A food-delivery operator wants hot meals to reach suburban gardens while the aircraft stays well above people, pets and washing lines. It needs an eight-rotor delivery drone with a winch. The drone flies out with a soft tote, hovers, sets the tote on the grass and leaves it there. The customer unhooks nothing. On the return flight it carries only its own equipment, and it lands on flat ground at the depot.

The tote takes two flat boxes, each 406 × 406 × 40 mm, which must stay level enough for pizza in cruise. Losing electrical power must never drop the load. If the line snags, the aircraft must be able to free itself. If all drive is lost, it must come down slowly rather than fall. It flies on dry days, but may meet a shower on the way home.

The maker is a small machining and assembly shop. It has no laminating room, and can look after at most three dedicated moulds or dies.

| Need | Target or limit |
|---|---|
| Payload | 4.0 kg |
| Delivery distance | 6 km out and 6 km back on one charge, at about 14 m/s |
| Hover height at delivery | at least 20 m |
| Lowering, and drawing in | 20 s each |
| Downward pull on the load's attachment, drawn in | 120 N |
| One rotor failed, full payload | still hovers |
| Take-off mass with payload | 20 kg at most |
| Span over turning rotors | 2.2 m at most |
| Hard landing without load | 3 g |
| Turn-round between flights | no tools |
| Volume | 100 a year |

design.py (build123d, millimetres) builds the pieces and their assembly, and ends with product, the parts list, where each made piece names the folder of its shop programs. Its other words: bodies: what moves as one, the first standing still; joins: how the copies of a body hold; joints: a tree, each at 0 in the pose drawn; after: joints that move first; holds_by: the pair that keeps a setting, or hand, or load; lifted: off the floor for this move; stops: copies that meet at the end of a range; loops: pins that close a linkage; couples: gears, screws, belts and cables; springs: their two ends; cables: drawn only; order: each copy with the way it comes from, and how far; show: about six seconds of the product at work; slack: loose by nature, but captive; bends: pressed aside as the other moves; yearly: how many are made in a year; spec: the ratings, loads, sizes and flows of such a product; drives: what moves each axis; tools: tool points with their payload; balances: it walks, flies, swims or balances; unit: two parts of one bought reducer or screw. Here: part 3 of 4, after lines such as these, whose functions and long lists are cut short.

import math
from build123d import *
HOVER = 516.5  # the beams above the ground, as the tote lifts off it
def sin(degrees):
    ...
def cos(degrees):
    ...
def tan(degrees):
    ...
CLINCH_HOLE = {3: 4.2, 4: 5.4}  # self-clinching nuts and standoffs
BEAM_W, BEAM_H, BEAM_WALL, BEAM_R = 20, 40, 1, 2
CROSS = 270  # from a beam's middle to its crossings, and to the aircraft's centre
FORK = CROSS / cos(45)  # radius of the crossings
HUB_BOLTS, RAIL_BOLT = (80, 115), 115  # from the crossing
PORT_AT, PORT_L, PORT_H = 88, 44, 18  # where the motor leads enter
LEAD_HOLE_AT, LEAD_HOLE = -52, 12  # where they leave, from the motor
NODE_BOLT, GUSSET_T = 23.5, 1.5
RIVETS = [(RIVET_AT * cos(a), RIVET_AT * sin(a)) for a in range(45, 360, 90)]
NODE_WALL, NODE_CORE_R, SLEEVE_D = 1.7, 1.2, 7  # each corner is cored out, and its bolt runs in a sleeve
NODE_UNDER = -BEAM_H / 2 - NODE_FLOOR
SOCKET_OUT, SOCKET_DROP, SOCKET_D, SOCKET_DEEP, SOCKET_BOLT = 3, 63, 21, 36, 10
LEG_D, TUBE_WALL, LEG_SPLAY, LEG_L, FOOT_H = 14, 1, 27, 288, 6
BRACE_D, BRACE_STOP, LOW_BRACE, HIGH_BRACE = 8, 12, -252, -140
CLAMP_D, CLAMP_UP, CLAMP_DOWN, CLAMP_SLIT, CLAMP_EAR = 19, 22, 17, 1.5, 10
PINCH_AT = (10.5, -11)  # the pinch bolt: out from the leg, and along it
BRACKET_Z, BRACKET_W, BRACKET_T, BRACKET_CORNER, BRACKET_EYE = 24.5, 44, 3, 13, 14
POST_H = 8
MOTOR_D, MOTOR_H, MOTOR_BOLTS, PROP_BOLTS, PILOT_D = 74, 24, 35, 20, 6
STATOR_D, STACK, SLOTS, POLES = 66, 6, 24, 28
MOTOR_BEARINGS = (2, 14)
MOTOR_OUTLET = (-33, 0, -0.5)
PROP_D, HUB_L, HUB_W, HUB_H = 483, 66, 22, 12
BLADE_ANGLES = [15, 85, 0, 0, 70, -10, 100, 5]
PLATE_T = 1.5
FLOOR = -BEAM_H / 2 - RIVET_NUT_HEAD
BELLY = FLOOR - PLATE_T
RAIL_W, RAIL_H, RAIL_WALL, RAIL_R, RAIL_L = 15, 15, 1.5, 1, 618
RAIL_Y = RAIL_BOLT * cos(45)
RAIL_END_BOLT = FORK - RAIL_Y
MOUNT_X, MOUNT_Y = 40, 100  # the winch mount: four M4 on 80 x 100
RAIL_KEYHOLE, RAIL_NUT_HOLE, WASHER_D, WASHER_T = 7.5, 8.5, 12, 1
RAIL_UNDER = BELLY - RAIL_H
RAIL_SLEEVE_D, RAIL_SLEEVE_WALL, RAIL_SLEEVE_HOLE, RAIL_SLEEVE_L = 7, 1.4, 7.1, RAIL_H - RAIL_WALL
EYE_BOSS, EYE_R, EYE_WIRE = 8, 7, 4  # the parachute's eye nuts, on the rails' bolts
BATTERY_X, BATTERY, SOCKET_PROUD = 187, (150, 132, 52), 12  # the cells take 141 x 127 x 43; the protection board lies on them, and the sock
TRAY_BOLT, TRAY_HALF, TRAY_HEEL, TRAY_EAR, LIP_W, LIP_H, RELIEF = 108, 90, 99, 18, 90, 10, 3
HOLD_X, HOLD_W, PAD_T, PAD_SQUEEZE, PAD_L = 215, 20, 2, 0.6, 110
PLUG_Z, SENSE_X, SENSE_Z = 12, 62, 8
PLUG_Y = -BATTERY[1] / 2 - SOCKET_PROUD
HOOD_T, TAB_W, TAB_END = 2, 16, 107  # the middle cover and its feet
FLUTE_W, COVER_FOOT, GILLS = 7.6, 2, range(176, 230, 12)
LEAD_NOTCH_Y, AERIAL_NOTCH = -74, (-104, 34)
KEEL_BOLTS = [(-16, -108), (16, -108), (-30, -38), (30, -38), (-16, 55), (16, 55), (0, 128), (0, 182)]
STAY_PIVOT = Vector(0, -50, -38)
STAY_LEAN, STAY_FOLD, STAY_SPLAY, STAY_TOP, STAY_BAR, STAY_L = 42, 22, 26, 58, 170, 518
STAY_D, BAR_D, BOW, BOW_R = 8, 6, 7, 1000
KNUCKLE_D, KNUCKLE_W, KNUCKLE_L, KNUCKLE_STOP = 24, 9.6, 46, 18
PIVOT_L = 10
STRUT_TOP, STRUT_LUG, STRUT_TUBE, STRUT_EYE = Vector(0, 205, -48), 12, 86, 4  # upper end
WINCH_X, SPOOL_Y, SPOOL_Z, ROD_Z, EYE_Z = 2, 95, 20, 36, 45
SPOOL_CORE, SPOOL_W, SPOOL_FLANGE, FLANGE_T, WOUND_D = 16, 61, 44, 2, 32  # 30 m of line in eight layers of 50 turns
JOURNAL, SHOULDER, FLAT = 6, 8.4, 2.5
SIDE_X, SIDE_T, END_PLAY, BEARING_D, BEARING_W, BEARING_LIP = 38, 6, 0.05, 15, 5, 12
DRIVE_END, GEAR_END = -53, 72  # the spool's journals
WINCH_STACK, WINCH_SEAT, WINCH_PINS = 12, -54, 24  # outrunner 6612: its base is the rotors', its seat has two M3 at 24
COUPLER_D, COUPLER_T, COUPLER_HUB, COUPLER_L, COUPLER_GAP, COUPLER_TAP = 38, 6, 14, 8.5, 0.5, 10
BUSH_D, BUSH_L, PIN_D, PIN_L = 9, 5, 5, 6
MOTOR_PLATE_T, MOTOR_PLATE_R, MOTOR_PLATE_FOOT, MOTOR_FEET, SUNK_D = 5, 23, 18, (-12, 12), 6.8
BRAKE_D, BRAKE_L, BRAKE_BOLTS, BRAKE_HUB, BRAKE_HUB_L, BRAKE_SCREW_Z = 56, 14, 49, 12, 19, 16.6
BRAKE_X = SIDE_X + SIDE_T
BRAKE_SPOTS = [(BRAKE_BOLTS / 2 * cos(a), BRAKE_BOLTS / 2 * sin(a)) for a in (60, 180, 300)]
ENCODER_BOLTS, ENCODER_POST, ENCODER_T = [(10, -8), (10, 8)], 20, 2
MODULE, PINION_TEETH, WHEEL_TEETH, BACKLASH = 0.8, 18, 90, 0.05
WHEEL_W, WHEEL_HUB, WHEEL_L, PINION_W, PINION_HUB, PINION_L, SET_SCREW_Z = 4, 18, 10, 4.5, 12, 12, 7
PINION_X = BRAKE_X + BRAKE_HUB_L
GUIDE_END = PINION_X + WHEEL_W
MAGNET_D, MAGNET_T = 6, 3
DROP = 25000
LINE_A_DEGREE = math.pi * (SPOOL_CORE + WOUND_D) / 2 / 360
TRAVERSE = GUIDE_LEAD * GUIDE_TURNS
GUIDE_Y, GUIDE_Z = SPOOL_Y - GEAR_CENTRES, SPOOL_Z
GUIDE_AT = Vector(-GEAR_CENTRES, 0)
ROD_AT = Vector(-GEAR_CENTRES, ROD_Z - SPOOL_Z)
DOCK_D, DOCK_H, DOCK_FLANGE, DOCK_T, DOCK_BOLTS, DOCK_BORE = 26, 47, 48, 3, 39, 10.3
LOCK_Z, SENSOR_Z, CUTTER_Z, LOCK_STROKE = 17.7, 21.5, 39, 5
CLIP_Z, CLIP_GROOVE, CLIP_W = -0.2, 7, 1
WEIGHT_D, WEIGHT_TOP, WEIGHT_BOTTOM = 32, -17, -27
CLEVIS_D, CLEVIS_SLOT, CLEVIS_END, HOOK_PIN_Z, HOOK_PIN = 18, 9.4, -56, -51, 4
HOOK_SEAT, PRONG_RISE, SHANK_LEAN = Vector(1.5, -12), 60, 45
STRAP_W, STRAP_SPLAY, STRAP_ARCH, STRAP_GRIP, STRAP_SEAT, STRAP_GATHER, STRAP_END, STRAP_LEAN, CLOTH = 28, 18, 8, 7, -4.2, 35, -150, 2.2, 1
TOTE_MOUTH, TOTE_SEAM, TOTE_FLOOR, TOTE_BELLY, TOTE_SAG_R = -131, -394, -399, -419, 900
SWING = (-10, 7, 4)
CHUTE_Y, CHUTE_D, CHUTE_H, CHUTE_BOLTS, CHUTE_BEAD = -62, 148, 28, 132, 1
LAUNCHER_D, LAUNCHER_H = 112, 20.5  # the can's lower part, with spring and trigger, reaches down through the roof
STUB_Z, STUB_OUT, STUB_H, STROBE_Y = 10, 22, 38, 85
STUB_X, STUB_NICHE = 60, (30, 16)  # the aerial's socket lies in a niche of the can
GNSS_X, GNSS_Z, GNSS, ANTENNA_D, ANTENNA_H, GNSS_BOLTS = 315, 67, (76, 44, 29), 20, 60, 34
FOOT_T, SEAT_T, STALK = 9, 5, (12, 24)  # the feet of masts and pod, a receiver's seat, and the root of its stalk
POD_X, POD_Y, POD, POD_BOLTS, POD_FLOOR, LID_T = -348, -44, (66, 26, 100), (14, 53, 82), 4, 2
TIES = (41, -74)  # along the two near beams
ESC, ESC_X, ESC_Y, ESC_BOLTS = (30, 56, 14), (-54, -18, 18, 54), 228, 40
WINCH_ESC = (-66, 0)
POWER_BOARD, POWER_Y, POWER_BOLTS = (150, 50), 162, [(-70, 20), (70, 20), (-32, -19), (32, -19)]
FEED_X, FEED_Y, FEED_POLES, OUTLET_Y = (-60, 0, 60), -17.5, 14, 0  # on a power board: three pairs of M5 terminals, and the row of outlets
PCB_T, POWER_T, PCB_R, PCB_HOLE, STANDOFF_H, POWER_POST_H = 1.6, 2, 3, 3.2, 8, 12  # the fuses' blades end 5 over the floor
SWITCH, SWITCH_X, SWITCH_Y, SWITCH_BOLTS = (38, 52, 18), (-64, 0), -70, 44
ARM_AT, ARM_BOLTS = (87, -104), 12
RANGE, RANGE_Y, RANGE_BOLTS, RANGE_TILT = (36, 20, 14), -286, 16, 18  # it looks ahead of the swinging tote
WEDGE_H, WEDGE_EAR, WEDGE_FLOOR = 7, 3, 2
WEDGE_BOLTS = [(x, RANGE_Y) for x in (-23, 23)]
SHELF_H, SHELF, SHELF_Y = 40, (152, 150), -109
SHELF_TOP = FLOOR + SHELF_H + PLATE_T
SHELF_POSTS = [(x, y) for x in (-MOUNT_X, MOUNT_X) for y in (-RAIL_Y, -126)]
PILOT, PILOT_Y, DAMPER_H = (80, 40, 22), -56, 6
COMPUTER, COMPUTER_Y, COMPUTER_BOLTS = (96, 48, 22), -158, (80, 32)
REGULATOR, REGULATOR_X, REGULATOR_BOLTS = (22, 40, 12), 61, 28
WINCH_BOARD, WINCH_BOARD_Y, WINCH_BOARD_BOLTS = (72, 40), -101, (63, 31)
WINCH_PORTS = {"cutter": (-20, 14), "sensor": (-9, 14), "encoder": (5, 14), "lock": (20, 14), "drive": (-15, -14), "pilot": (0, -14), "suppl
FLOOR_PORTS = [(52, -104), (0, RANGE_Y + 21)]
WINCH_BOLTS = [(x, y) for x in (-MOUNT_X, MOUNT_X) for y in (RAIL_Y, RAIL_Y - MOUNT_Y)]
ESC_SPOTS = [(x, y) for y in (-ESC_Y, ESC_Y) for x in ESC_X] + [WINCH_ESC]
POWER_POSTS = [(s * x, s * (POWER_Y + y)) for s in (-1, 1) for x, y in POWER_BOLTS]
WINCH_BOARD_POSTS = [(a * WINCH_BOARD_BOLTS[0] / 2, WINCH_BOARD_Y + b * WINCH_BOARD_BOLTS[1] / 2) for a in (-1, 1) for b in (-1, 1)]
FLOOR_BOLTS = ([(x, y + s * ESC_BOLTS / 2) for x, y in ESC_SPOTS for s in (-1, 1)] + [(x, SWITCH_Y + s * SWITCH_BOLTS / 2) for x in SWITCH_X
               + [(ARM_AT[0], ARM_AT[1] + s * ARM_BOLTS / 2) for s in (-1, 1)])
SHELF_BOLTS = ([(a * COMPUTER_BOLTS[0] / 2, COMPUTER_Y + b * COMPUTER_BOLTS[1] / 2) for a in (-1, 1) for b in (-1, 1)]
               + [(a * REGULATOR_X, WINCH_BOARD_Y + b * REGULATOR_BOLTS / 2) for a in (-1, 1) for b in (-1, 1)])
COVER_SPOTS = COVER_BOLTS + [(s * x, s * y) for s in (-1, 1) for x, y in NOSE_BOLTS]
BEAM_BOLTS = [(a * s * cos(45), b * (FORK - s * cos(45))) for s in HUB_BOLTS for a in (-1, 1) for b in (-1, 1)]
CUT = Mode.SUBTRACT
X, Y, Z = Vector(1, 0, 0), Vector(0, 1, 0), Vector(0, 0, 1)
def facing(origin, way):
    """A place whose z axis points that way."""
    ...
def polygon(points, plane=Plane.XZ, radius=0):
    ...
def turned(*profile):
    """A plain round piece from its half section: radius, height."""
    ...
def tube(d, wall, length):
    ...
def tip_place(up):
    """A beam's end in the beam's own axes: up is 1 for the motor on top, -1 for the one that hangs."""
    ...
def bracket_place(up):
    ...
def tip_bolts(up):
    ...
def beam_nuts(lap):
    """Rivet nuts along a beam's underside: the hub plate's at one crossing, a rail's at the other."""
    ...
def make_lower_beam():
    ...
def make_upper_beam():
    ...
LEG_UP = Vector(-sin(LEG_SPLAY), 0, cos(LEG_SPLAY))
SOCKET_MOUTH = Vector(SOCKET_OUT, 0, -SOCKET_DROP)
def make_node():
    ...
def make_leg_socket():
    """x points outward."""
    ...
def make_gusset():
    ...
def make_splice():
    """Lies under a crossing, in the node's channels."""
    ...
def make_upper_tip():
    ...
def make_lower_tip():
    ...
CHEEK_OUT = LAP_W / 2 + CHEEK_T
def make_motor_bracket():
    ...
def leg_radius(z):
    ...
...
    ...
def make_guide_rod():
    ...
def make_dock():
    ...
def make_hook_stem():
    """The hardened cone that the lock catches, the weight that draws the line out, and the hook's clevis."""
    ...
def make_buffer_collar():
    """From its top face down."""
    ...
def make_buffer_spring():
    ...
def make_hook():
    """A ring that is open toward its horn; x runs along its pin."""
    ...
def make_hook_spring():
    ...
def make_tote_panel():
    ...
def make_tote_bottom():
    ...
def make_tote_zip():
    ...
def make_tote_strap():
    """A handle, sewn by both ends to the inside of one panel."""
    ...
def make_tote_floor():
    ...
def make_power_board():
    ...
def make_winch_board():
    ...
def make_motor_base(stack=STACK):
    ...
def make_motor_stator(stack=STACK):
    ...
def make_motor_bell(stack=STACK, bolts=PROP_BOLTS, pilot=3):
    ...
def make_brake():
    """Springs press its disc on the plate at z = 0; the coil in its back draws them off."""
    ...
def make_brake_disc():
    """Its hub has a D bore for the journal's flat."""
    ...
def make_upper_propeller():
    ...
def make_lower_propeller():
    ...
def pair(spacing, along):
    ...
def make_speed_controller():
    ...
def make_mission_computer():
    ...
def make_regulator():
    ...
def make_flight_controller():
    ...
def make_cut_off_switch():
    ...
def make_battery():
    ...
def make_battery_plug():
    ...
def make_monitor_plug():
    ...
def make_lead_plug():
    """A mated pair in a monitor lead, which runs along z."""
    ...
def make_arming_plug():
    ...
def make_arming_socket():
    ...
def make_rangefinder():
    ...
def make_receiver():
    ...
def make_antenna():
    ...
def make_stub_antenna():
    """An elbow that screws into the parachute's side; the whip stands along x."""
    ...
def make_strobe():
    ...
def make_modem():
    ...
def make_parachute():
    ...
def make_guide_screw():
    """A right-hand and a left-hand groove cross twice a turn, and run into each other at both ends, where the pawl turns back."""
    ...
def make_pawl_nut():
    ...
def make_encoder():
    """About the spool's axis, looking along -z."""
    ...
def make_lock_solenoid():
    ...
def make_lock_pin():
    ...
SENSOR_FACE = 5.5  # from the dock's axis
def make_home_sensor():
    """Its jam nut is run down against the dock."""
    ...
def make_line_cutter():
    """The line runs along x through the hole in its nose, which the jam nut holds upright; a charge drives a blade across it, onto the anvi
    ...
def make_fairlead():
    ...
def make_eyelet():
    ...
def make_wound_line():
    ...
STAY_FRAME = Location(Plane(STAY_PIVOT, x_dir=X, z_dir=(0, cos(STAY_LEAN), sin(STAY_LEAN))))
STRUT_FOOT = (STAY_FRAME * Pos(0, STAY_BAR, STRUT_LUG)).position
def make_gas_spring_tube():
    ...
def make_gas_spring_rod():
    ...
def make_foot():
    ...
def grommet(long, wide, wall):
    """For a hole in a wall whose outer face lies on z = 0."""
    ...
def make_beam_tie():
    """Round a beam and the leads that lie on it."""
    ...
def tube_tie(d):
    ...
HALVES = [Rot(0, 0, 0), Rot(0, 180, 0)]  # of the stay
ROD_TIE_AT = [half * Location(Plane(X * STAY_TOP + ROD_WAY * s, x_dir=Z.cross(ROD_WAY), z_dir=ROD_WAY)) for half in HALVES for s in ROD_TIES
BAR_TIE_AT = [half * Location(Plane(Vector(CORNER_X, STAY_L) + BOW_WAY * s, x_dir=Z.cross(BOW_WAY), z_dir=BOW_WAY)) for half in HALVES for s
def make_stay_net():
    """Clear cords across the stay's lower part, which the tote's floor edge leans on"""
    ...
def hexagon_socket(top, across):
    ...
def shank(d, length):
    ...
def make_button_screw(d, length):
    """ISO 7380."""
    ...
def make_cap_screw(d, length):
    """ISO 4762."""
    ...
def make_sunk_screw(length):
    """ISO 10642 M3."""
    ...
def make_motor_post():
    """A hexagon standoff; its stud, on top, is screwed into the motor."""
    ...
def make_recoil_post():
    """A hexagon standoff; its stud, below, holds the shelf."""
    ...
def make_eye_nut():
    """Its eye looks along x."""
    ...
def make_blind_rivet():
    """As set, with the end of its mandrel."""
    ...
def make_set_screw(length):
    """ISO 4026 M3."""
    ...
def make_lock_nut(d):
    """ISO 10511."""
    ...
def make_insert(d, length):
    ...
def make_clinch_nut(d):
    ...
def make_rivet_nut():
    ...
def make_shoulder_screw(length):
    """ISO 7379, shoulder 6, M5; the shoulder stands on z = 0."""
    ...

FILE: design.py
def make_thumb_screw():
    with BuildPart() as piece:
        revolve(polygon([*shank(4, 8), (4, 0), (4, 6), (8, 6), (8, 9.1), (7.6, 9.5), (0, 9.5)]), Axis.Z)
        with Locations((0, 0, 7.75)), PolarLocations(8, 24):
            Box(0.6, 0.6, 3.5, rotation=(0, 0, 45), mode=CUT)
    return piece.part


def make_e_clip():
    """DIN 6799, groove 7."""
    with BuildPart() as piece:
        add(tube(14, 3.5, 0.9))
        extrude(polygon([(0, -2.9), (3, -2.9), (8, -5), (8, 5), (3, 2.9), (0, 2.9)], Plane.XY), 1, Z, mode=CUT)
    return piece.part


def make_dowel(d, length):
    return turned((0, 0), (d / 2 - 0.4, 0), (d / 2, 0.4), (d / 2, length - 0.4), (d / 2 - 0.4, length), (0, length))


def make_grooved_pin(d, length):
    r, swell = d / 2, d / 2 + 0.04
    return turned((0, 0), (r - 0.4, 0), (r, 0.4), (r, length - 4.5), (swell, length - 4), (swell, length - 0.4), (r - 0.4, length), (0, length))


def make_panel_nut():
    """M12 x 1, 17 across its flats."""
    with BuildPart() as piece:
        extrude(hexagon_socket(0, 17), 4)
        Hole(6)
    return piece.part


# ---------------------------------------------------------------- where each copy sits

SIDES = (1, -1)
AIR = Pos(0, 0, HOVER)
FLIP = Rot(180, 0, 0)
BEAMS = [Rot(0, 0, 45 + 90 * k) * Pos(0, -CROSS, 0) for k in range(4)]  # near right, far right, far left, near left
LAPS = (1, -1, 1, -1)
NODES = [Rot(0, 0, 90 * k) * Pos(FORK, 0, 0) for k in range(4)]  # right, far, left, near
UPS = SIDES * 4
TIPS = [beam_at * tip_place(up) for beam_at in BEAMS for up in SIDES]
BRACKETS = [at * bracket_place(up) for at, up in zip(TIPS, UPS)]
MOTORS = [at * Pos(0, 0, BRACKET_T + POST_H) for at in BRACKETS]
BELLS = [at * Rot(0, 0, up * (angle - 45 - 90 * (k // 2))) for k, (at, up, angle) in enumerate(zip(MOTORS, UPS, BLADE_ANGLES))]
PROPS = [at * Pos(0, 0, MOTOR_H + HUB_H / 2) * Rot(90 - 90 * up, 0, 0) for at, up in zip(BELLS, UPS)]
MOTOR_HOLES = [Pos(MOTOR_BOLTS / 2 * cos(a), MOTOR_BOLTS / 2 * sin(a), 0) for a in range(0, 360, 90)]
NODE_HOLES = [at * Pos(NODE_BOLT * cos(a), NODE_BOLT * sin(a), 0) for at in NODES for a in range(0, 360, 90)]
UNDER_FEET = (2, 3, 8, 9, 10, 11)  # the gusset screws that hold the masts and the pod too
LEGS = [at * Location(Plane(SOCKET_MOUTH + LEG_UP * SOCKET_DEEP, x_dir=LEG_UP.cross(Y), z_dir=-LEG_UP)) for at in NODES]
CLAMPS = [Rot(0, 0, 90 * k) * Pos(leg_radius(z), 0, z) * Rot(0, -LEG_SPLAY, 0)
          for k, z in ((3, LOW_BRACE), (1, HIGH_BRACE), (2, LOW_BRACE), (0, HIGH_BRACE), (0, LOW_BRACE), (2, HIGH_BRACE))]
STAY_SIDES = [STAY_FRAME * half for half in HALVES]
STAY_RODS = [at * facing(X * STAY_TOP + ROD_WAY * KNUCKLE_STOP, ROD_WAY) for at in STAY_SIDES]
STRUT_WAY = (STRUT_FOOT - STRUT_TOP).normalized()
HOOK_AT = Pos(0, 0, HOOK_PIN_Z)
TOTE_AT = HOOK_AT * Pos(0, HOOK_SEAT.X, HOOK_SEAT.Y) * Rot(*SWING)
TOTE_SIDES = [TOTE_AT, TOTE_AT * Rot(0, 0, 180)]
WINCH_BOARD_TOP = SHELF_TOP - PLATE_T + STANDOFF_H + PCB_T
POWER_TOP = BELLY + POWER_POST_H + POWER_T
RANGE_AT = Pos(0, RANGE_Y, BELLY) * RANGE_SEAT
POD_FRONT = Vector(POD_X, POD_Y - POD[1] / 2, DECK)
GUIDE_X = WINCH_X - TRAVERSE / 2
NUT_TOP = GUIDE_Z + NUT_BLOCK[2] / 2


def on_winch(x, centre=Vector(), turn=0):
    """A place on the winch: z along the spool's axis, x toward the tail."""
    return Location(Plane((WINCH_X + x, SPOOL_Y, SPOOL_Z), x_dir=Y, z_dir=X)) * Pos(centre) * Rot(0, 0, turn)


def in_mesh(wheel, wheel_turn, pinion):
    """The turn at which a pinion's teeth lie in a wheel's gaps."""
    line = math.degrees(math.atan2(pinion.Y - wheel.Y, pinion.X - wheel.X))
    return line + 180 - (0.5 - (line - wheel_turn) * WHEEL_TEETH / 360) * 360 / PINION_TEETH


def level(spots, z, flip=False):
    return [Pos(x, y, z) * Rot(180 * flip, 0, 0) for x, y in spots]

def across(at, spot, half):
    """A bolt's place (half negative) or its nut's (positive), along y through that spot."""
    return at * facing(Vector(spot) + Y * half, Y * math.copysign(1, half))


def braces(y, z):
    return [facing(Vector(0, y * leg_radius(z), z) + Vector(s, -y, 0) * cos(45) * BRACE_STOP, (s, -y, 0)) for s in SIDES]


def rail_spots(*xs):
    return [(s * x, r * RAIL_Y) for x in xs for s in SIDES for r in SIDES]


SPOOL_PHASE = in_mesh(GUIDE_AT, -90, Vector()) % (360 / PINION_TEETH) - 2 * 360 / PINION_TEETH  # its flats look upward
WINCH_MOTOR = on_winch(MOTOR_X)
COUPLER, BRAKE_DISC_AT, PINION = (on_winch(x, turn=SPOOL_PHASE) for x in (WINCH_SEAT + COUPLER_GAP, BRAKE_X, PINION_X))
ENCODER_X = BRAKE_X + BRAKE_L + ENCODER_POST
SLACK_Y = -110  # the monitor leads hang in front of the trays
MONITOR_SAG = {-1: [(-268, -55), (-225, -46), (-178, -42), (-128, -53), (-62, -88), (0, -78)], 1: [(258, -54), (206, -49), (140, -44), (100, -47)]}
LEAD_PLUGS = [[Vector(x, SLACK_Y, z) for x, z in MONITOR_SAG[side][k:k + 2]] for side, count in ((-1, 3), (1, 2)) for k in range(count)]
BEARINGS = [on_winch(x, centre) for x in (-SIDE_X - BEARING_W, SIDE_X) for centre in (Vector(), GUIDE_AT)]
DOCK_SPOTS = [(DOCK_BOLTS / 2 * cos(a), DOCK_BOLTS / 2 * sin(a)) for a in range(45, 360, 90)]
LEG_BOLT = SOCKET_MOUTH + LEG_UP * SOCKET_BOLT
PINCH = (PINCH_AT[0], 0, PINCH_AT[1])
PIVOTS = [facing(STAY_PIVOT + X * s * (STAY_TOP - PIVOT_L / 2), X * s) for s in SIDES]

PLACES = {
    "Lower beam": BEAMS[0::2], "Upper beam": BEAMS[1::2],
    "Rivet nut": [at * Pos(x, 0, -BEAM_H / 2) * FLIP for at, lap in zip(BEAMS, LAPS) for x in beam_nuts(lap)],
    "Port grommet": [at * Pos(-lap * (CROSS - PORT_AT), BEAM_W / 2, 0) * Rot(-90, 0, 0) for at, lap in zip(BEAMS, LAPS)],
    "Tip grommet": [at * Pos(LEAD_HOLE_AT, 0, BEAM_H / 2) for at in TIPS],
    "Node": NODES, "Leg socket": NODES, "Gusset": [at * Pos(0, 0, BEAM_H / 2) for at in NODES],
    "Splice": [at * Pos(0, 0, -DECK) for at in NODES],
    "Splice rivet": [at * Pos(x, y, -DECK) * FLIP for at in NODES for x, y in RIVETS], "Gusset rivet": [at * Pos(x, y, DECK) for at in NODES for x, y in RIVETS],
    "Node insert": [at * Pos(0, 0, NODE_UNDER) for at in NODE_HOLES],
    "Node sleeve": [at * Pos(0, 0, -BEAM_H / 2) for at in NODE_HOLES],
    "Gusset screw": [at * Pos(0, 0, DECK) for k, at in enumerate(NODE_HOLES) if k not in UNDER_FEET],
    "Mast screw": [NODE_HOLES[k] * Pos(0, 0, DECK + FOOT_T) for k in UNDER_FEET],
    "Upper tip": TIPS[0::2], "Lower tip": TIPS[1::2], "Motor bracket": BRACKETS,
    "Bracket bolt": [across(at, bolt, -CHEEK_OUT) for at, up in zip(TIPS, UPS) for bolt in tip_bolts(up)[:2]],
    "Bracket nut": [across(at, bolt, CHEEK_OUT) for at, up in zip(TIPS, UPS) for bolt in tip_bolts(up)[:2]],
    "Tip bolt": [across(at, tip_bolts(1)[2], -BEAM_W / 2) for at in TIPS],
    "Tip nut": [across(at, tip_bolts(1)[2], BEAM_W / 2) for at in TIPS],
    "Motor post": [at * hole * Pos(0, 0, BRACKET_T) for at in BRACKETS for hole in MOTOR_HOLES],
    "Motor screw": [at * hole * FLIP for at in BRACKETS for hole in MOTOR_HOLES],
    "Motor base": MOTORS, "Motor stator": MOTORS, "Motor bell": BELLS, "Motor bearing": [at * Pos(0, 0, z) for at in MOTORS for z in MOTOR_BEARINGS],
    "Upper propeller": PROPS[0::2], "Lower propeller": PROPS[1::2],
    "Propeller screw": [at * Pos(s * PROP_BOLTS / 2, 0, MOTOR_H + HUB_H) for at in BELLS for s in SIDES],

    "Leg": LEGS, "Foot": [at * Pos(0, 0, LEG_L) for at in LEGS],
    "Leg bolt": [across(at, LEG_BOLT, -12.5) for at in NODES], "Leg nut": [across(at, LEG_BOLT, 12.5) for at in NODES],
    "Double clamp": CLAMPS[:2], "Left clamp": CLAMPS[2:4], "Right clamp": CLAMPS[4:],
    "Pinch bolt": [across(at, PINCH, -CLAMP_EAR / 2) for at in CLAMPS], "Pinch nut": [across(at, PINCH, CLAMP_EAR / 2) for at in CLAMPS],
    "Low brace": braces(-1, LOW_BRACE), "High brace": braces(1, HIGH_BRACE),

    "Hub plate": [Pos(0, 0, BELLY)], "Floor grommet": level(FLOOR_PORTS, FLOOR), "Hub screw": level(BEAM_BOLTS, BELLY, True),
    "Keel nut": level(KEEL_BOLTS + WEDGE_BOLTS, FLOOR), "Power standoff": level(POWER_POSTS, BELLY), "Standoff": level(WINCH_BOARD_POSTS, SHELF_TOP - PLATE_T),
    "Rail": level([(0, s * RAIL_Y) for s in SIDES], BELLY - RAIL_H / 2),
    "Rail sleeve": level([(x, s * RAIL_Y) for s in SIDES for x in RAIL_BOLTS], BELLY - RAIL_SLEEVE_L), "Rail end screw": level(rail_spots(RAIL_END_BOLT), BELLY - RAIL_WALL, True),
    "Rail washer": level(rail_spots(TRAY_BOLT, MOUNT_X), RAIL_UNDER, True), "Rail screw": level(rail_spots(TRAY_BOLT, MOUNT_X), RAIL_UNDER - WASHER_T, True),
    "Battery tray": [Rot(0, 0, a) * Pos(BATTERY_X, 0, BELLY) for a in (0, 180)],
    "Tray nut": level(rail_spots(HOLD_X), BELLY, True), "Eye nut": level(rail_spots(TRAY_BOLT), FLOOR),
    "Battery": level(pair(2 * BATTERY_X, -X), FLOOR), "Battery strap": level(pair(2 * HOLD_X, -X), FLOOR),
    "Strap pad": level(pair(2 * HOLD_X, -X), FLOOR + HOLD_H - PAD_T), "Thumb screw": level(rail_spots(HOLD_X), FLOOR + PLATE_T),
    "Battery plug": [Pos(s * BATTERY_X, PLUG_Y, FLOOR + PLUG_Z) * Rot(0, 90 - 90 * s, 0) for s in SIDES],
    "Monitor plug": [Pos(s * (BATTERY_X + SENSE_X), PLUG_Y, FLOOR + SENSE_Z) for s in SIDES],
    "Lead plug": [Location(Plane((a + b) / 2, x_dir=Y, z_dir=b - a)) for a, b in LEAD_PLUGS],

    "Speed controller": level(ESC_SPOTS[:-1], FLOOR), "Winch controller": level([WINCH_ESC], FLOOR),
    "Cut off switch": level([(x, SWITCH_Y) for x in SWITCH_X], FLOOR),
    "Arming socket": level([ARM_AT], FLOOR), "Arming plug": [Pos(ARM_AT[0] + 9, ARM_AT[1], FLOOR + 9.5) * Rot(0, 0, 90)],
    "Floor screw": level(FLOOR_BOLTS, BELLY, True),
    "Range wedge": level([(0, RANGE_Y)], BELLY), "Wedge screw": level(WEDGE_BOLTS, BELLY - WEDGE_EAR, True),
    "Rangefinder": [RANGE_AT], "Rangefinder screw": [RANGE_AT * Pos(x, 0, -WEDGE_FLOOR) * FLIP for x, _ in pair(RANGE_BOLTS, X)],
    "Power board": [Rot(0, 0, a) * Pos(0, POWER_Y, POWER_TOP - POWER_T) for a in (180, 0)],
    "Board screw": level(POWER_POSTS, POWER_TOP) + level(WINCH_BOARD_POSTS, WINCH_BOARD_TOP),
    "Shelf post": level(SHELF_POSTS, FLOOR), "Shelf": [Pos(0, SHELF_Y, SHELF_TOP - PLATE_T)],
    "Recoil post": level(SHELF_POSTS[0::2], SHELF_TOP),
    "Post screw": level(SHELF_POSTS[1::2], SHELF_TOP) + level(SHELF_POSTS[1::2] + WINCH_BOLTS[1::2], BELLY, True),
    "Shelf screw": level(SHELF_BOLTS, SHELF_TOP - PLATE_T, True),
    "Mission computer": level([(0, COMPUTER_Y)], SHELF_TOP), "Regulator": level([(s * REGULATOR_X, WINCH_BOARD_Y) for s in (-1, 1)], SHELF_TOP),
    "Damper": level([(a * 32, PILOT_Y + b * 13) for a in SIDES for b in SIDES], SHELF_TOP),
    "Flight controller": level([(0, PILOT_Y)], SHELF_TOP + DAMPER_H), "Winch board": level([(0, WINCH_BOARD_Y)], WINCH_BOARD_TOP - PCB_T),

    "Middle cover": [Pos()], "Nose cover": [Rot(0, 0, 180), Pos()], "Lower housing": [Pos()],
    "Cover nut": level(COVER_SPOTS, BELLY, True), "Cover screw": level(COVER_SPOTS, FLOOR + COVER_FOOT), "Keel screw": level(KEEL_BOLTS, BELLY - 3, True),
    "Roof gasket": level([(0, CHUTE_Y)], ROOF),
    "Parachute": level([(0, CHUTE_Y)], CHUTE_Z), "Top cover": level([(0, CHUTE_Y)], CHUTE_Z), "Parachute screw": level(CHUTE_SPOTS, ROOF - HOOD_T, True),
    "Stub antenna": [Location(Plane((STUB_X, CHUTE_Y, CHUTE_Z + STUB_Z), x_dir=Z, z_dir=X))],
    "Strobe": level([(0, STROBE_Y)], ROOF), "Strobe nut": level([(0, STROBE_Y)], ROOF - HOOD_T, True),
    "Mast": NODES[0::2], "Receiver": level(pair(2 * GNSS_X, -X), GNSS_Z), "Antenna": level(pair(2 * GNSS_X, -X), GNSS_Z + GNSS[2]),
    "Receiver screw": level([(s * GNSS_X, y) for s in SIDES for _, y in pair(GNSS_BOLTS, Y)], GNSS_Z - SEAT_T, True),
    "Modem pod": [Pos(-FORK, 0, 0)], "Pod lid": [Pos(POD_FRONT) * Rot(90, 0, 0)],
    "Modem": [Pos(POD_FRONT + Vector(17 * s, POD[1] - 2, 59)) * Rot(90, 0, 0) for s in SIDES],
    "Pod insert": [facing(POD_FRONT + Z * z, -Y) for z in POD_BOLTS], "Pod screw": [facing(POD_FRONT + Z * z - Y * LID_T, -Y) for z in POD_BOLTS],
    "Beam tie": [BEAMS[k] * Pos(x, 0, 0) for k, x in zip((0, 3), TIES)],

    "Stay knuckle": [at * Pos(STAY_TOP, 0, 0) for at in STAY_SIDES], "Stay rod": STAY_RODS,
    "Stay tee": [at * Pos(TEE_X, STAY_BAR, 0) for at in STAY_SIDES], "Stay corner": [at * Pos(CORNER_X, STAY_L, 0) for at in STAY_SIDES],
    "Crossbar": [STAY_FRAME * facing((-CROSSBAR_L / 2, STAY_BAR, 0), X)], "Bottom bar": [STAY_FRAME * Pos(0, BOW_Y, 0)],
    "Strut lug": [STAY_FRAME * Pos(0, STAY_BAR, 0)], "Pivot insert": PIVOTS, "Pivot screw": PIVOTS,
    "Rod tie": [STAY_FRAME * at for at in ROD_TIE_AT], "Bar tie": [STAY_FRAME * at for at in BAR_TIE_AT], "Stay net": [STAY_FRAME],
    "Gas spring tube": [Location(Plane(STRUT_TOP, x_dir=X, z_dir=STRUT_WAY))], "Gas spring rod": [Location(Plane(STRUT_FOOT, x_dir=X, z_dir=-STRUT_WAY))],
    "Strut bolt": [facing(p + X * 6, X) for p in (STRUT_TOP, STRUT_FOOT)], "Strut nut": [facing(p - X * 6, -X) for p in (STRUT_TOP, STRUT_FOOT)],

    "Winch base": [Pos()], "Mount insert": level(WINCH_BOLTS, FLOOR, True), "Plate screw": level(PLATE_FEET, FLOOR + 3.5, True),
    "Drive plate": [on_winch(-SIDE_X - SIDE_T)], "Gear plate": [on_winch(SIDE_X)], "Motor plate": [on_winch(MOTOR_X - MOTOR_PLATE_T)],
    "Winch motor screw": [on_winch(MOTOR_X - MOTOR_PLATE_T + 0.04) * hole * FLIP for hole in MOTOR_HOLES],
    "Winch motor base": [WINCH_MOTOR], "Winch motor stator": [WINCH_MOTOR], "Winch motor bell": [on_winch(MOTOR_X, turn=SPOOL_PHASE + COUPLER_TURN)],
    "Winch motor bearing": [WINCH_MOTOR * Pos(0, 0, z) for z in (MOTOR_BEARINGS[0], MOTOR_BEARINGS[1] + WINCH_STACK - STACK)],
    "Outer ring": BEARINGS, "Inner ring": BEARINGS,
    "Spool": [on_winch(0, turn=SPOOL_PHASE)], "Wound line": [on_winch(-SPOOL_W / 2)], "Coupler": [COUPLER],
    "Coupler bush": [COUPLER * Pos(p) for p in COUPLER_BOLTS], "Coupler pin": [COUPLER * Pos(p - Z * COUPLER_GAP) for p in COUPLER_BOLTS],
    "Coupler screw": [COUPLER * Pos(p + Z * (PIN_L - COUPLER_GAP)) for p in COUPLER_BOLTS],
    "Set screw": [COUPLER * facing(way * (FLAT + 6) + Z * COUPLER_T / 2, way) for way in FLAT_WAYS],
    "Brake": [on_winch(BRAKE_X)], "Brake disc": [BRAKE_DISC_AT], "Brake screw": [on_winch(BRAKE_X + BRAKE_L, Vector(p)) for p in BRAKE_SPOTS],
    "Journal screw": [at * facing(Y * (FLAT + 3) + Z * z, Y) for at, z in ((BRAKE_DISC_AT, BRAKE_SCREW_Z), (PINION, SET_SCREW_Z))],
    "Wheel screw": [Pos(WINCH_X + GUIDE_END - SET_SCREW_Z, GUIDE_Y, GUIDE_Z + FLAT + 6)],
    "Spool pinion": [PINION], "Encoder magnet": [on_winch(GEAR_END + 0.1)],
    "Guide wheel": [on_winch(GUIDE_END, GUIDE_AT, -90) * FLIP], "Guide screw": [on_winch(0, GUIDE_AT, -90)], "Guide rod": [on_winch(0, ROD_AT)],
    "Pawl nut": [Pos(GUIDE_X, GUIDE_Y, GUIDE_Z)], "Line guide": [Pos(GUIDE_X, GUIDE_Y, NUT_TOP)], "Eyelet": [facing((GUIDE_X, GUIDE_Y + 3, EYE_Z), Y)],
    "Guide bolt": level([(GUIDE_X, GUIDE_Y + y) for _, y in pair(NUT_BOLTS, Y)], NUT_TOP + 3),
    "Encoder": [on_winch(ENCODER_X)], "Encoder post": [on_winch(BRAKE_X + BRAKE_L, Vector(p)) for p in ENCODER_BOLTS],
    "Encoder screw": [on_winch(ENCODER_X + ENCODER_T, Vector(p)) for p in ENCODER_BOLTS],
    "Dock": [Pos()], "Dock insert": level(DOCK_SPOTS, 0), "Dock screw": level(DOCK_SPOTS, DOCK_T), "Fairlead": [Pos(0, 0, DOCK_H)],
    "Lock solenoid": [facing((6, 0, LOCK_Z), X)], "Lock pin": [facing((6, 0, LOCK_Z), X)],
    "Home sensor": [facing((-SENSOR_FACE, 0, SENSOR_Z), -X)], "Line cutter": [Location(Plane((-SENSOR_FACE, 0, CUTTER_Z), x_dir=Z, z_dir=-X))],
    "Hook stem": [Pos()], "Buffer collar": [Pos(0, 0, CLIP_Z)], "Buffer spring": [Pos(0, 0, WEIGHT_TOP)], "Collar clip": [Pos(0, 0, CLIP_Z)],
    "Hook pin": [facing((-CLEVIS_D / 2, 0, HOOK_PIN_Z), X)], "Hook": [HOOK_AT], "Hook spring": [HOOK_AT],
    "Tote strap": TOTE_SIDES, "Tote panel": TOTE_SIDES, "Tote zip": TOTE_SIDES, "Tote bottom": [TOTE_AT],
    "Tote floor": [TOTE_AT * Pos(0, 0, TOTE_FLOOR + CLOTH)],
}


def copies(name, piece):
    return [AIR * at * piece for at in PLACES[name]]


# ---------------------------------------------------------------- words for the product

def spot(at):
    """A point of the aircraft, over the ground."""
    p = at.position if isinstance(at, Location) else Vector(at)
    return [round(v, 3) for v in (p.X, p.Y, p.Z + HOVER)]


def heading(at):
    v = at.z_axis.direction if isinstance(at, Location) else Vector(at).normalized()
    return [round(c, 6) + 0.0 for c in v]


def named(name, *numbers):
    return [f"{name}-{n}" for n in numbers or range(1, len(PLACES[name]) + 1)]


def put(names, way, travel):
    return [{"put": [names] if isinstance(names, str) else names, "from": heading(way), "travel": travel}]


def fit(name, travel, *numbers, back=False):
    """Steps that bring those copies in along their own z axes, all that point one way together."""
    ways = {}
    for copy in named(name, *numbers):
        way = Vector(heading(PLACES[name][int(copy.rpartition("-")[2]) - 1])) * (-1 if back else 1)
        ways.setdefault(tuple(round(c, 4) + 0.0 for c in way), []).append(copy)
    return [step for way, names in ways.items() for step in put(names, way, travel)]


def first(*names):
    return [{"put": list(names)}]


def wound(names, how):
    return [{"put": names, "in_place": how}]


def aside(name, steps, way, travel):
    return [{"group": name, "steps": steps}] + put("@" + name, way, travel)


def joined(how, these, those):
    """Each of these to the one of those that it lies in; several share one in turn."""
    share = len(these) // len(those)
    return [[copy, those[k // share], how] for k, copy in enumerate(these)]


def lead(d, colour, *corners):
    """A cable on the airframe, from corner to corner with bends of 3.3 diameters."""
    points = [c.position if isinstance(c, Location) else Vector(c) for c in corners]
    ways = [(b - a).normalized() for a, b in zip(points, points[1:])]
    through = [(points[0], ways[0])]
    for corner, u, v in zip(points[1:], ways, ways[1:]):
        reach = max(3.3 * d * tan(u.get_angle(v) / 2), 1.5)
        through += [(corner - u * reach, u), (corner + v * reach, v)]
    return {"d": d, "finish": colour + " rubber", "through": [["frame", spot(p), heading(w)] for p, w in through + [(points[-1], ways[-1])]]}


def motor_lead(k):
    """From a speed controller through the beam's port, and through the open half of a crossing, to motor k."""
    at, lap, up = BEAMS[k // 2], LAPS[k // 2], UPS[k]
    sx, sy = ((1, -1), (1, 1), (-1, 1), (-1, -1))[k // 2]
    end, z, exit_y = -up, FLOOR + ESC[2] / 2, ESC_Y + ESC[1] / 2
    if up == lap:  # the motor beyond the nearer crossing
        start = [(ESC_X[3], exit_y, z), (ESC_X[3], exit_y + 20, z), (48, 302, 3.5), (48, FORK - 48, 3.5)]
    else:
        start = [(ESC_X[2], exit_y, z), (ESC_X[2], exit_y + 20, z), (ESC_X[2] + 4, 305, -3.5), (FORK - 305, 305, -3.5)]
    clear = [] if up == lap else [at * Pos(end * (CROSS - RAIL_BOLT + 10), 0, -3.5)]
    return lead(5, "black", *[(sx * x, sy * y, h) for x, y, h in start], *clear,
                *[at * Pos(end * (CROSS + s), 0, -lap * 9.5) for s in (-20, 20)], TIPS[k] * Pos(-110, 0, 4), TIPS[k] * Pos(LEAD_HOLE_AT - 5, 0, 4),
                MOTORS[k] * Pos(MOTOR_OUTLET) * Pos(-14, 0, 0), MOTORS[k] * Pos(MOTOR_OUTLET))


def to_port(name, high):
    x, y = WINCH_PORTS[name]
    return (x, WINCH_BOARD_Y + y, high), (x, WINCH_BOARD_Y + y, WINCH_BOARD_TOP + 1)


def to_parachute(side):
    """A loop beside the parachute's launcher, to a socket in its wall."""
    r = LAUNCHER_D / 2
    return [(side * x, y, LOOP_Z) for x, y in ((74, -78), (74, -130), (25, -130), (r * cos(70), CHUTE_Y - r * sin(70)))]


def along_beam(side, offset):
    """On top of a near beam, under its cable tie, and in through the cover's notch."""
    y, z = AERIAL_NOTCH
    return [(side * (x + offset * cos(45)), x - FORK - offset * cos(45), BEAM_H / 2 + 1.9) for x in (285, 205)] + [(side * x, y + offset, z) for x in (125, 86)]


def bridle(side, end):
    """A sleeved aramid leg from the parachute, over the middle cover, to a soft shackle in the front (end -1) or the rear eye nut"""
    angle, y1, y2 = (48, 30, 58) if end > 0 else (-21, -89, -90)
    top, eye = CHUTE_Z + 2, FLOOR + EYE_BOSS + EYE_R - EYE_WIRE / 2 - 2
    shackle = [(TRAY_BOLT - 11, 26), (TRAY_BOLT - 11, eye), (TRAY_BOLT + 9, eye), (TRAY_BOLT + 9, 12), (TRAY_BOLT - 8, 26)]
    corners = [(CHUTE_D / 2 * cos(angle), CHUTE_Y + CHUTE_D / 2 * sin(angle), top), (77, y1, top), (93, y2, ROOF - 16.5), *[(x, end * (RAIL_Y + 1), z) for x, z in shackle]]
    return {**lead(3, "black", *[(side * x, y, z) for x, y, z in corners]), "finish": "black fabric"}


def monitor_lead(side, y):
    """From a battery, in front of its tray and through the floor, to its cut-off switch."""
    x, z, switch = side * (BATTERY_X + SENSE_X), FLOOR + SENSE_Z, SWITCH_X[side > 0] + 12
    return lead(3, "red", (x, PLUG_Y - 16, z), (x, SLACK_Y, z), *[(a, SLACK_Y, b) for a, b in MONITOR_SAG[side]],
                (53.5, y, -46), (53.5, y, -15.5), (switch + 6 * (side > 0), y, -15.5), (switch, -95, -15.5))


def poles(d, route):
    """A red and a black lead side by side."""
    return [lead(d, colour, *route(s)) for colour, s in (("red", 1), ("black", -1))]


def made(folder, material, finish, **more):
    return {"folder": folder, "material": material, "finish": finish, **more}


def unit(name, grams, finish="black plastic", material="PC-ABS", threads=(), **more):
    return {"bought": name, "grams": grams, "finish": finish, "material": material, **({"threads": list(threads)} if threads else {}), **more}


def thread(d, pitch, start, end, male=False):
    return {"male": male, "d": d, "pitch": pitch, "from": list(start), "to": list(end)}


def tapped(spots, z0=0, z1=5):
    return [thread(3, 0.5, (x, y, z0), (x, y, z1)) for x, y in spots]


def motor_parts(n):
    return [f"Motor base-{n}", f"Motor stator-{n}", f"Motor bell-{n}", *named("Motor bearing", 2 * n - 1, 2 * n)]


ALLOY, SHEET, NYLON = "aluminium 6061-T6", "aluminium 5052-H32", "PA12"
DARK_PAINT, DARK, BLACK, GREY, YELLOW = "#30363e paint", "#30363e plastic", "#1b1e22 plastic", "#5c646c plastic", "#c4b62a"
MOTOR = "brushless outrunner motor 6606, 150 KV, 50 V, 30 A, with two 688 bearings"
HOIST_MOTOR = "brushless outrunner motor 6612, 100 KV, 50 V, 1 N m in still air, with thermistor and two 688 bearings"
BRAKE = "slim spring-applied brake 1.3 N m, 24 V 6 W, 56 x 14, D bore 6"
REVERSER = "self-reversing lead screw 10 x 6 with pawl nut"
LOCK = "tubular latch solenoid 12 V 12 W at 40% duty, with conical plunger, return spring and hardened pin, M8 nose, stroke 5"
STRUT = "gas spring with eyes 4/10, stroke 60, length 171, 30 N"
ROTORS = [f"rotor {n}" for n in range(1, 9)]
PROPELLERS = [f"{'Upper' if up > 0 else 'Lower'} propeller-{k // 2 + 1}" for k, up in enumerate(UPS)]
TIP_NAMES = [name.replace("propeller", "tip") for name in PROPELLERS]
BEAM_NAMES = ["Lower beam-1", "Upper beam-1", "Lower beam-2", "Upper beam-2"]
CLAMP_NAMES = named("Double clamp") + named("Left clamp") + named("Right clamp")
STAY_NAMES = [c for n in ("Stay knuckle", "Stay rod", "Stay tee", "Stay corner", "Crossbar", "Bottom bar", "Strut lug", "Rod tie", "Bar tie", "Stay net") for c in named(n)]
SPOOL_TURN = round(DROP / LINE_A_DEGREE)
PILOT_TOP, ESC_TOP, PLUG_AT = SHELF_TOP + DAMPER_H + PILOT[2], FLOOR + ESC[2], FLOOR + PLUG_Z
FEED_Z, FEED_AT, OUTLET_Z, LOOP_Z = POWER_TOP + 7, POWER_Y + FEED_Y, POWER_TOP + 2.6, ROOF - 13
HIGH_RUN, LOW_RUN = (CHUTE_Z - LAUNCHER_H - 3 * k for k in (1, 2))  # leads cross on two levels under the parachute
ENCODER_TOP = (WINCH_X + ENCODER_X + ENCODER_T / 2, SPOOL_Z + 13)
TO_DOCK = Vector(-GUIDE_X, -GUIDE_Y, 0).normalized()


def tip_steps(k):
    n, four, two = k + 1, range(4 * k + 1, 4 * k + 5), (2 * k + 1, 2 * k + 2)
    pod = first(*motor_parts(n)) + fit("Motor post", 10, *four, back=True) + fit("Motor bracket", 10, n, back=True) + fit("Motor screw", 45, *four)
    return (put(TIP_NAMES[k], TIPS[k].x_axis.direction, 120) + fit("Tip bolt", 30, n) + fit("Tip nut", 8, n)
            + aside(f"motor {n}", pod, TIPS[k], 30) + fit("Bracket bolt", 35, *two) + fit("Bracket nut", 8, *two))


def clamp_way(name):
    """A side clamp is pushed on along its brace."""
    brace = {"Left clamp-1": ("Low brace", 1), "Right clamp-1": ("Low brace", 0), "Left clamp-2": ("High brace", 0), "Right clamp-2": ("High brace", 1)}[name]
    return PLACES[brace[0]][brace[1]]


if __name__ == "__main__":
    assembly = Compound(children=[
        *copies("Lower beam", make_lower_beam()),  # Lower beam
        *copies("Upper beam", make_upper_beam()),  # Upper beam
        *copies("Rivet nut", make_rivet_nut()),  # Rivet nut
        *copies("Port grommet", grommet(PORT_L, PORT_H, BEAM_WALL)),  # Port grommet
        *copies("Tip grommet", grommet(LEAD_HOLE, LEAD_HOLE, BEAM_WALL)),  # Tip grommet
        *copies("Node", make_node()),  # Node
        *copies("Leg socket", make_leg_socket()),  # Leg socket
        *copies("Gusset", make_gusset()),  # Gusset
        *copies("Splice", make_splice()),  # Splice
        *copies("Gusset rivet", make_blind_rivet()),  # Gusset rivet
        *copies("Splice rivet", make_blind_rivet()),  # Splice rivet
        *copies("Node insert", make_insert(4, 6)),  # Node insert
        *copies("Node sleeve", tube(SLEEVE_D, 1.35, BEAM_H)),  # Node sleeve
        *copies("Gusset screw", make_cap_screw(4, 50)),  # Gusset screw
        *copies("Mast screw", make_cap_screw(4, 60)),  # Mast screw
        *copies("Upper tip", make_upper_tip()),  # Upper tip
        *copies("Lower tip", make_lower_tip()),  # Lower tip
        *copies("Motor bracket", make_motor_bracket()),  # Motor bracket
        *copies("Bracket bolt", make_button_screw(3, 30)),  # Bracket bolt
        *copies("Bracket nut", make_lock_nut(3)),  # Bracket nut
        *copies("Tip bolt", make_button_screw(3, 25)),  # Tip bolt
        *copies("Tip nut", make_lock_nut(3)),  # Tip nut

        *copies("Motor post", make_motor_post()),  # Motor post
        *copies("Motor screw", make_button_screw(3, 8)),  # Motor screw
        *copies("Motor base", make_motor_base()),  # Motor base
        *copies("Motor stator", make_motor_stator()),  # Motor stator
        *copies("Motor bell", make_motor_bell()),  # Motor bell
        *copies("Motor bearing", tube(16, 4, 5)),  # Motor bearing
        *copies("Upper propeller", make_upper_propeller()),  # Upper propeller
        *copies("Lower propeller", make_lower_propeller()),  # Lower propeller
        *copies("Propeller screw", make_button_screw(3, 16)),  # Propeller screw
        *copies("Leg", make_leg()),  # Leg
        *copies("Foot", make_foot()),  # Foot
        *copies("Leg bolt", make_button_screw(3, 30)),  # Leg bolt
        *copies("Leg nut", make_lock_nut(3)),  # Leg nut
        *copies("Double clamp", make_double_clamp()),  # Double clamp
        *copies("Left clamp", make_left_clamp()),  # Left clamp
        *copies("Right clamp", make_right_clamp()),  # Right clamp
        *copies("Pinch bolt", make_button_screw(3, 16)),  # Pinch bolt
        *copies("Pinch nut", make_lock_nut(3)),  # Pinch nut
        *copies("Low brace", make_low_brace()),  # Low brace
        *copies("High brace", make_high_brace()),  # High brace
        *copies("Hub plate", make_hub_plate()),  # Hub plate
        *copies("Floor grommet", grommet(LEAD_HOLE, LEAD_HOLE, PLATE_T)),  # Floor grommet
        *copies("Hub screw", make_button_screw(4, 12)),  # Hub screw
        *copies("Keel nut", make_clinch_nut(3)),  # Keel nut
        *copies("Power standoff", tube(CLINCH_HOLE[3], 0.6, POWER_POST_H)),  # Power standoff
        *copies("Standoff", tube(CLINCH_HOLE[3], 0.6, STANDOFF_H)),  # Standoff
        *copies("Rail", make_rail()),  # Rail
        *copies("Rail sleeve", make_rail_sleeve()),  # Rail sleeve
        *copies("Rail end screw", make_cap_screw(4, 14)),  # Rail end screw
        *copies("Rail washer", tube(WASHER_D, (WASHER_D - 4.3) / 2, WASHER_T)),  # Rail washer
        *copies("Rail screw", make_button_screw(4, 25)),  # Rail screw
        *copies("Eye nut", make_eye_nut()),  # Eye nut
        *copies("Battery tray", make_battery_tray()),  # Battery tray
        *copies("Tray nut", make_clinch_nut(4)),  # Tray nut
        *copies("Battery", make_battery()),  # Battery
        *copies("Battery strap", make_battery_strap()),  # Battery strap
        *copies("Strap pad", make_strap_pad()),  # Strap pad
        *copies("Thumb screw", make_thumb_screw()),  # Thumb screw
        *copies("Battery plug", make_battery_plug()),  # Battery plug
        *copies("Monitor plug", make_monitor_plug()),  # Monitor plug
        *copies("Lead plug", make_lead_plug()),  # Lead plug
        *copies("Speed controller", make_speed_controller()),  # Speed controller
        *copies("Winch controller", make_speed_controller()),  # Winch controller
        *copies("Cut off switch", make_cut_off_switch()),  # Cut off switch
        *copies("Arming socket", make_arming_socket()),  # Arming socket
        *copies("Arming plug", make_arming_plug()),  # Arming plug
        *copies("Floor screw", make_button_screw(3, 6)),  # Floor screw
        *copies("Range wedge", make_range_wedge()),  # Range wedge
        *copies("Wedge screw", make_button_screw(3, 8)),  # Wedge screw
        *copies("Rangefinder", make_rangefinder()),  # Rangefinder
        *copies("Rangefinder screw", make_button_screw(3, 6)),  # Rangefinder screw
        *copies("Power board", make_power_board()),  # Power board
        *copies("Board screw", make_button_screw(3, 6)),  # Board screw
        *copies("Shelf post", tube(8, 2, SHELF_H)),  # Shelf post
        *copies("Shelf", make_shelf()),  # Shelf
        *copies("Post screw", make_button_screw(4, 8)),  # Post screw
        *copies("Recoil post", make_recoil_post()),  # Recoil post
        *copies("Shelf screw", make_button_screw(3, 6)),  # Shelf screw
        *copies("Mission computer", make_mission_computer()),  # Mission computer
        *copies("Regulator", make_regulator()),  # Regulator
        *copies("Damper", tube(10, 3.5, DAMPER_H)),  # Damper
        *copies("Flight controller", make_flight_controller()),  # Flight controller
        *copies("Winch board", make_winch_board()),  # Winch board
        *copies("Middle cover", make_middle_cover()),  # Middle cover
        *copies("Nose cover", make_nose_cover()),  # Nose cover
        *copies("Lower housing", make_lower_housing()),  # Lower housing
        *copies("Cover nut", make_clinch_nut(3)),  # Cover nut
        *copies("Cover screw", make_button_screw(3, 6)),  # Cover screw
        *copies("Keel screw", make_button_screw(3, 8)),  # Keel screw
        *copies("Roof gasket", make_roof_gasket()),  # Roof gasket
        *copies("Parachute", make_parachute()),  # Parachute
        *copies("Top cover", make_top_cover()),  # Top cover
        *copies("Parachute screw", make_button_screw(3, 8)),  # Parachute screw
        *copies("Stub antenna", make_stub_antenna()),  # Stub antenna
        *copies("Strobe", make_strobe()),  # Strobe
        *copies("Strobe nut", make_panel_nut()),  # Strobe nut
        *copies("Mast", make_mast()),  # Mast
        *copies("Receiver", make_receiver()),  # Receiver
        *copies("Antenna", make_antenna()),  # Antenna
        *copies("Receiver screw", make_button_screw(3, 10)),  # Receiver screw
        *copies("Modem pod", make_modem_pod()),  # Modem pod
        *copies("Pod lid", make_pod_lid()),  # Pod lid
        *copies("Modem", make_modem()),  # Modem
        *copies("Pod insert", make_insert(3, 5)),  # Pod insert
        *copies("Pod screw", make_button_screw(3, 8)),  # Pod screw
        *copies("Beam tie", make_beam_tie()),  # Beam tie
        *copies("Stay knuckle", make_stay_knuckle()),  # Stay knuckle
        *copies("Stay rod", make_stay_rod()),  # Stay rod
        *copies("Stay tee", make_stay_tee()),  # Stay tee
        *copies("Stay corner", make_stay_corner()),  # Stay corner
        *copies("Crossbar", make_crossbar()),  # Crossbar
        *copies("Bottom bar", make_bottom_bar()),  # Bottom bar
        *copies("Strut lug", make_strut_lug()),  # Strut lug
        *copies("Pivot insert", make_insert(5, 8)),  # Pivot insert
        *copies("Pivot screw", make_shoulder_screw(PIVOT_L)),  # Pivot screw
        *copies("Rod tie", tube_tie(STAY_D)),  # Rod tie
        *copies("Bar tie", tube_tie(BAR_D)),  # Bar tie
        *copies("Stay net", make_stay_net()),  # Stay net
        *copies("Gas spring tube", make_gas_spring_tube()),  # Gas spring tube
        *copies("Gas spring rod", make_gas_spring_rod()),  # Gas spring rod
        *copies("Strut bolt", make_button_screw(4, 20)),  # Strut bolt
        *copies("Strut nut", make_lock_nut(4)),  # Strut nut
        *copies("Winch base", make_winch_base()),  # Winch base
        *copies("Mount insert", make_insert(4, 6)),  # Mount insert
        *copies("Plate screw", make_cap_screw(3, 12)),  # Plate screw
        *copies("Drive plate", make_drive_plate()),  # Drive plate
        *copies("Gear plate", make_gear_plate()),  # Gear plate
        *copies("Motor plate", make_motor_plate()),  # Motor plate
        *copies("Winch motor screw", make_sunk_screw(10)),  # Winch motor screw
        *copies("Winch motor base", make_motor_base(WINCH_STACK)),  # Winch motor base
        *copies("Winch motor stator", make_motor_stator(WINCH_STACK)),  # Winch motor stator
        *copies("Winch motor bell", make_motor_bell(WINCH_STACK, WINCH_PINS, 0)),  # Winch motor bell
        *copies("Winch motor bearing", tube(16, 4, 5)),  # Winch motor bearing
        *copies("Outer ring", tube(BEARING_D, 3, BEARING_W)),  # Outer ring
        *copies("Inner ring", tube(8.9, 1.45, BEARING_W)),  # Inner ring
        *copies("Spool", make_spool()),  # Spool
        *copies("Wound line", make_wound_line()),  # Wound line
        *copies("Coupler", make_coupler()),  # Coupler
        *copies("Coupler bush", tube(BUSH_D, (BUSH_D - PIN_D) / 2, BUSH_L)),  # Coupler bush
        *copies("Coupler pin", tube(PIN_D, 0.9, PIN_L)),  # Coupler pin
        *copies("Coupler screw", make_button_screw(3, 10)),  # Coupler screw
        *copies("Set screw", make_set_screw(6)),  # Set screw
        *copies("Brake", make_brake()),  # Brake
        *copies("Brake disc", make_brake_disc()),  # Brake disc
        *copies("Brake screw", make_button_screw(3, 20)),  # Brake screw
        *copies("Journal screw", make_set_screw(3)),  # Journal screw
        *copies("Wheel screw", make_set_screw(6)),  # Wheel screw
        *copies("Spool pinion", make_spool_pinion()),  # Spool pinion
        *copies("Encoder magnet", make_dowel(MAGNET_D, MAGNET_T)),  # Encoder magnet
        *copies("Guide wheel", make_guide_wheel()),  # Guide wheel
        *copies("Guide screw", make_guide_screw()),  # Guide screw
        *copies("Guide rod", make_guide_rod()),  # Guide rod
        *copies("Pawl nut", make_pawl_nut()),  # Pawl nut
        *copies("Line guide", make_line_guide()),  # Line guide
        *copies("Eyelet", make_eyelet()),  # Eyelet
        *copies("Guide bolt", make_button_screw(3, 10)),  # Guide bolt
        *copies("Encoder", make_encoder()),  # Encoder
        *copies("Encoder post", tube(6, 1.4, ENCODER_POST)),  # Encoder post
        *copies("Encoder screw", make_button_screw(3, 25)),  # Encoder screw
        *copies("Dock", make_dock()),  # Dock
        *copies("Dock insert", make_insert(3, 5)),  # Dock insert
        *copies("Dock screw", make_button_screw(3, 8)),  # Dock screw
        *copies("Fairlead", make_fairlead()),  # Fairlead
        *copies("Lock solenoid", make_lock_solenoid()),  # Lock solenoid
        *copies("Lock pin", make_lock_pin()),  # Lock pin
        *copies("Home sensor", make_home_sensor()),  # Home sensor
        *copies("Line cutter", make_line_cutter()),  # Line cutter
        *copies("Hook stem", make_hook_stem()),  # Hook stem
        *copies("Buffer collar", make_buffer_collar()),  # Buffer collar
        *copies("Buffer spring", make_buffer_spring()),  # Buffer spring
        *copies("Collar clip", make_e_clip()),  # Collar clip
        *copies("Hook pin", make_grooved_pin(HOOK_PIN, CLEVIS_D)),  # Hook pin
        *copies("Hook", make_hook()),  # Hook
        *copies("Hook spring", make_hook_spring()),  # Hook spring
        *copies("Tote strap", make_tote_strap()),  # Tote strap
        *copies("Tote panel", make_tote_panel()),  # Tote panel
        *copies("Tote zip", make_tote_zip()),  # Tote zip
        *copies("Tote bottom", make_tote_bottom()),  # Tote bottom
        *copies("Tote floor", make_tote_floor()),  # Tote floor
    ])


product = {
    "name": "Eight-rotor delivery drone with winch",
    "yearly": 100,
    "balances": True,
    "pieces": {
        "Lower beam": made("lower_beam", ALLOY, DARK_PAINT),
        "Upper beam": made("upper_beam", ALLOY, DARK_PAINT),
        "Node": made("node", "PA6-GF30", DARK),
        "Leg socket": made("leg_socket", NYLON, DARK),
        "Gusset": made("gusset", ALLOY, DARK_PAINT),
        "Splice": made("splice", ALLOY, "aluminium"),
        "Upper tip": made("upper_tip", NYLON, "#464e58 plastic"),
        "Lower tip": made("lower_tip", NYLON, "#464e58 plastic"),
        "Motor bracket": made("motor_bracket", ALLOY, "aluminium"),
        "Leg": made("leg", ALLOY, "aluminium"),
        "Low brace": made("low_brace", ALLOY, "black paint"),
        "High brace": made("high_brace", ALLOY, "black paint"),
        "Double clamp": made("double_clamp", NYLON, "#3a4856 plastic"),
        "Left clamp": made("left_clamp", NYLON, "#3a4856 plastic"),
        "Right clamp": made("right_clamp", NYLON, "#3a4856 plastic"),
        "Hub plate": made("hub_plate", ALLOY, "#22252a paint"),
        "Shelf": made("shelf", ALLOY, "#22252a paint"),
        "Range wedge": made("range_wedge", NYLON, BLACK),
        "Rail": made("rail", ALLOY, "black paint"),
        "Rail sleeve": made("rail_sleeve", ALLOY, "aluminium"),
        "Battery tray": made("battery_tray", SHEET, "#dcdccf paint"),
        "Battery strap": made("battery_strap", SHEET, "black paint"),
        "Strap pad": made("strap_pad", "foam", "black foam"),
        "Middle cover": made("middle_cover", "ASA", DARK),
        "Nose cover": made("nose_cover", "ASA", DARK),
        "Lower housing": made("lower_housing", NYLON, BLACK),
        "Roof gasket": made("roof_gasket", "rubber EPDM", "black rubber"),
        "Top cover": made("top_cover", NYLON, "white plastic"),
        "Mast": made("mast", NYLON, BLACK),
        "Modem pod": made("modem_pod", NYLON, DARK),
        "Pod lid": made("pod_lid", NYLON, DARK),
        "Stay knuckle": made("stay_knuckle", NYLON, "#454842 plastic"),
        "Stay rod": made("stay_rod", ALLOY, "black paint"),
        "Stay tee": made("stay_tee", NYLON, DARK),
        "Stay corner": made("stay_corner", NYLON, GREY),
        "Crossbar": made("crossbar", ALLOY, "black paint"),
        "Bottom bar": made("bottom_bar", ALLOY, "black paint"),
        "Strut lug": made("strut_lug", NYLON, DARK),
        "Winch base": made("winch_base", NYLON, BLACK),
        "Drive plate": made("drive_plate", ALLOY, "aluminium"),
        "Gear plate": made("gear_plate", ALLOY, "aluminium"),
        "Motor plate": made("motor_plate", ALLOY, "aluminium"),
        "Spool": made("spool", "aluminium 7075-T6", "aluminium"),
        "Coupler": made("coupler", ALLOY, "aluminium"),
        "Spool pinion": made("spool_pinion", "brass C360", "brass"),
        "Guide wheel": made("guide_wheel", "acetal (POM)", "white plastic"),
        "Guide rod": made("guide_rod", "stainless steel 304", "stainless steel"),
        "Line guide": made("line_guide", NYLON, GREY),
        "Dock": made("dock", ALLOY, "aluminium"),
        "Hook stem": made("hook_stem", "stainless steel 420", "stainless steel"),
        "Buffer collar": made("buffer_collar", "acetal (POM)", "black plastic"),
        "Buffer spring": made("buffer_spring", "stainless steel 304", "stainless steel"),
        "Hook": made("hook", NYLON, BLACK),
        "Hook spring": made("hook_spring", "stainless spring steel 301", "stainless steel", flexible=True),
        "Tote panel": made("tote_panel", "fabric", YELLOW + " fabric"),
        "Tote bottom": made("tote_bottom", "fabric", YELLOW + " fabric"),
        "Tote strap": made("tote_strap", "fabric", YELLOW + " fabric"),
        "Tote floor": made("tote_floor", "card", "#b99a6b card"),
        "Power board": made("power_board", "FR4", "green plastic"),
        "Winch board": made("winch_board", "FR4", "green plastic"),

        "Motor base": unit(MOTOR, 34, "#4a535b paint", "aluminium 7075", tapped([(h.position.X, h.position.Y) for h in MOTOR_HOLES], 0, 6)),
        "Motor stator": unit(MOTOR, 86, "copper", "copper on silicon steel"),
        "Motor bell": unit(MOTOR, 62, "#24282e paint", "aluminium and steel", tapped(pair(PROP_BOLTS, X), MOTOR_H, MOTOR_H - 4)),
        "Motor bearing": unit(MOTOR, 4, "steel", "bearing steel"),
        "Winch motor base": unit(HOIST_MOTOR, 38, "#4a535b paint", "aluminium 7075", tapped([(h.position.X, h.position.Y) for h in MOTOR_HOLES], 0, 6)),
        "Winch motor stator": unit(HOIST_MOTOR, 160, "copper", "copper on silicon steel"),
        "Winch motor bell": unit(HOIST_MOTOR, 88, "#24282e paint", "aluminium and steel", tapped(pair(WINCH_PINS, X), WINCH_MOTOR_H, WINCH_MOTOR_H - 4)),
        "Winch motor bearing": unit(HOIST_MOTOR, 4, "steel", "bearing steel"),
        "Brake": unit(BRAKE, 145, "zinc steel", "zinc steel", tapped(ENCODER_BOLTS, BRAKE_L, BRAKE_L - 4)),
        "Brake disc": unit(BRAKE, 17, "steel", "steel and friction lining", [thread(3, 0.5, (0, BRAKE_HUB / 2, BRAKE_SCREW_Z), (0, FLAT, BRAKE_SCREW_Z))]),
        "Upper propeller": unit("folding carbon propeller 19 x 6.5, clockwise", 50, "#2a2d33 plastic", "carbon composite"),
        "Lower propeller": unit("folding carbon propeller 19 x 6.5, anticlockwise", 50, "#2a2d33 plastic", "carbon composite"),
        "Speed controller": unit("three-phase speed controller for 12 cells, 85 V 40 A, field-oriented, CAN, with XT30 lead", 32, "#3d4148 paint", "aluminium", tapped(pair(ESC_BOLTS, Y))),
        "Winch controller": unit("three-phase servo controller for 12 cells, 85 V 40 A, with SPI encoder and thermistor inputs, PWM torque command and 24 V brake output", 32, "#3d4148 paint", "aluminium", tapped(pair(ESC_BOLTS, Y))),
        "Battery": unit("lithium-ion battery pack 12S2P 43.2 V 8.4 Ah 90 A, sealed to IP65, with protection board and thermistor", 1850, "#d9dce0 plastic"),
        "Battery plug": unit("XT90 anti-spark plug, angled, with hood", 18, material="PA6"),
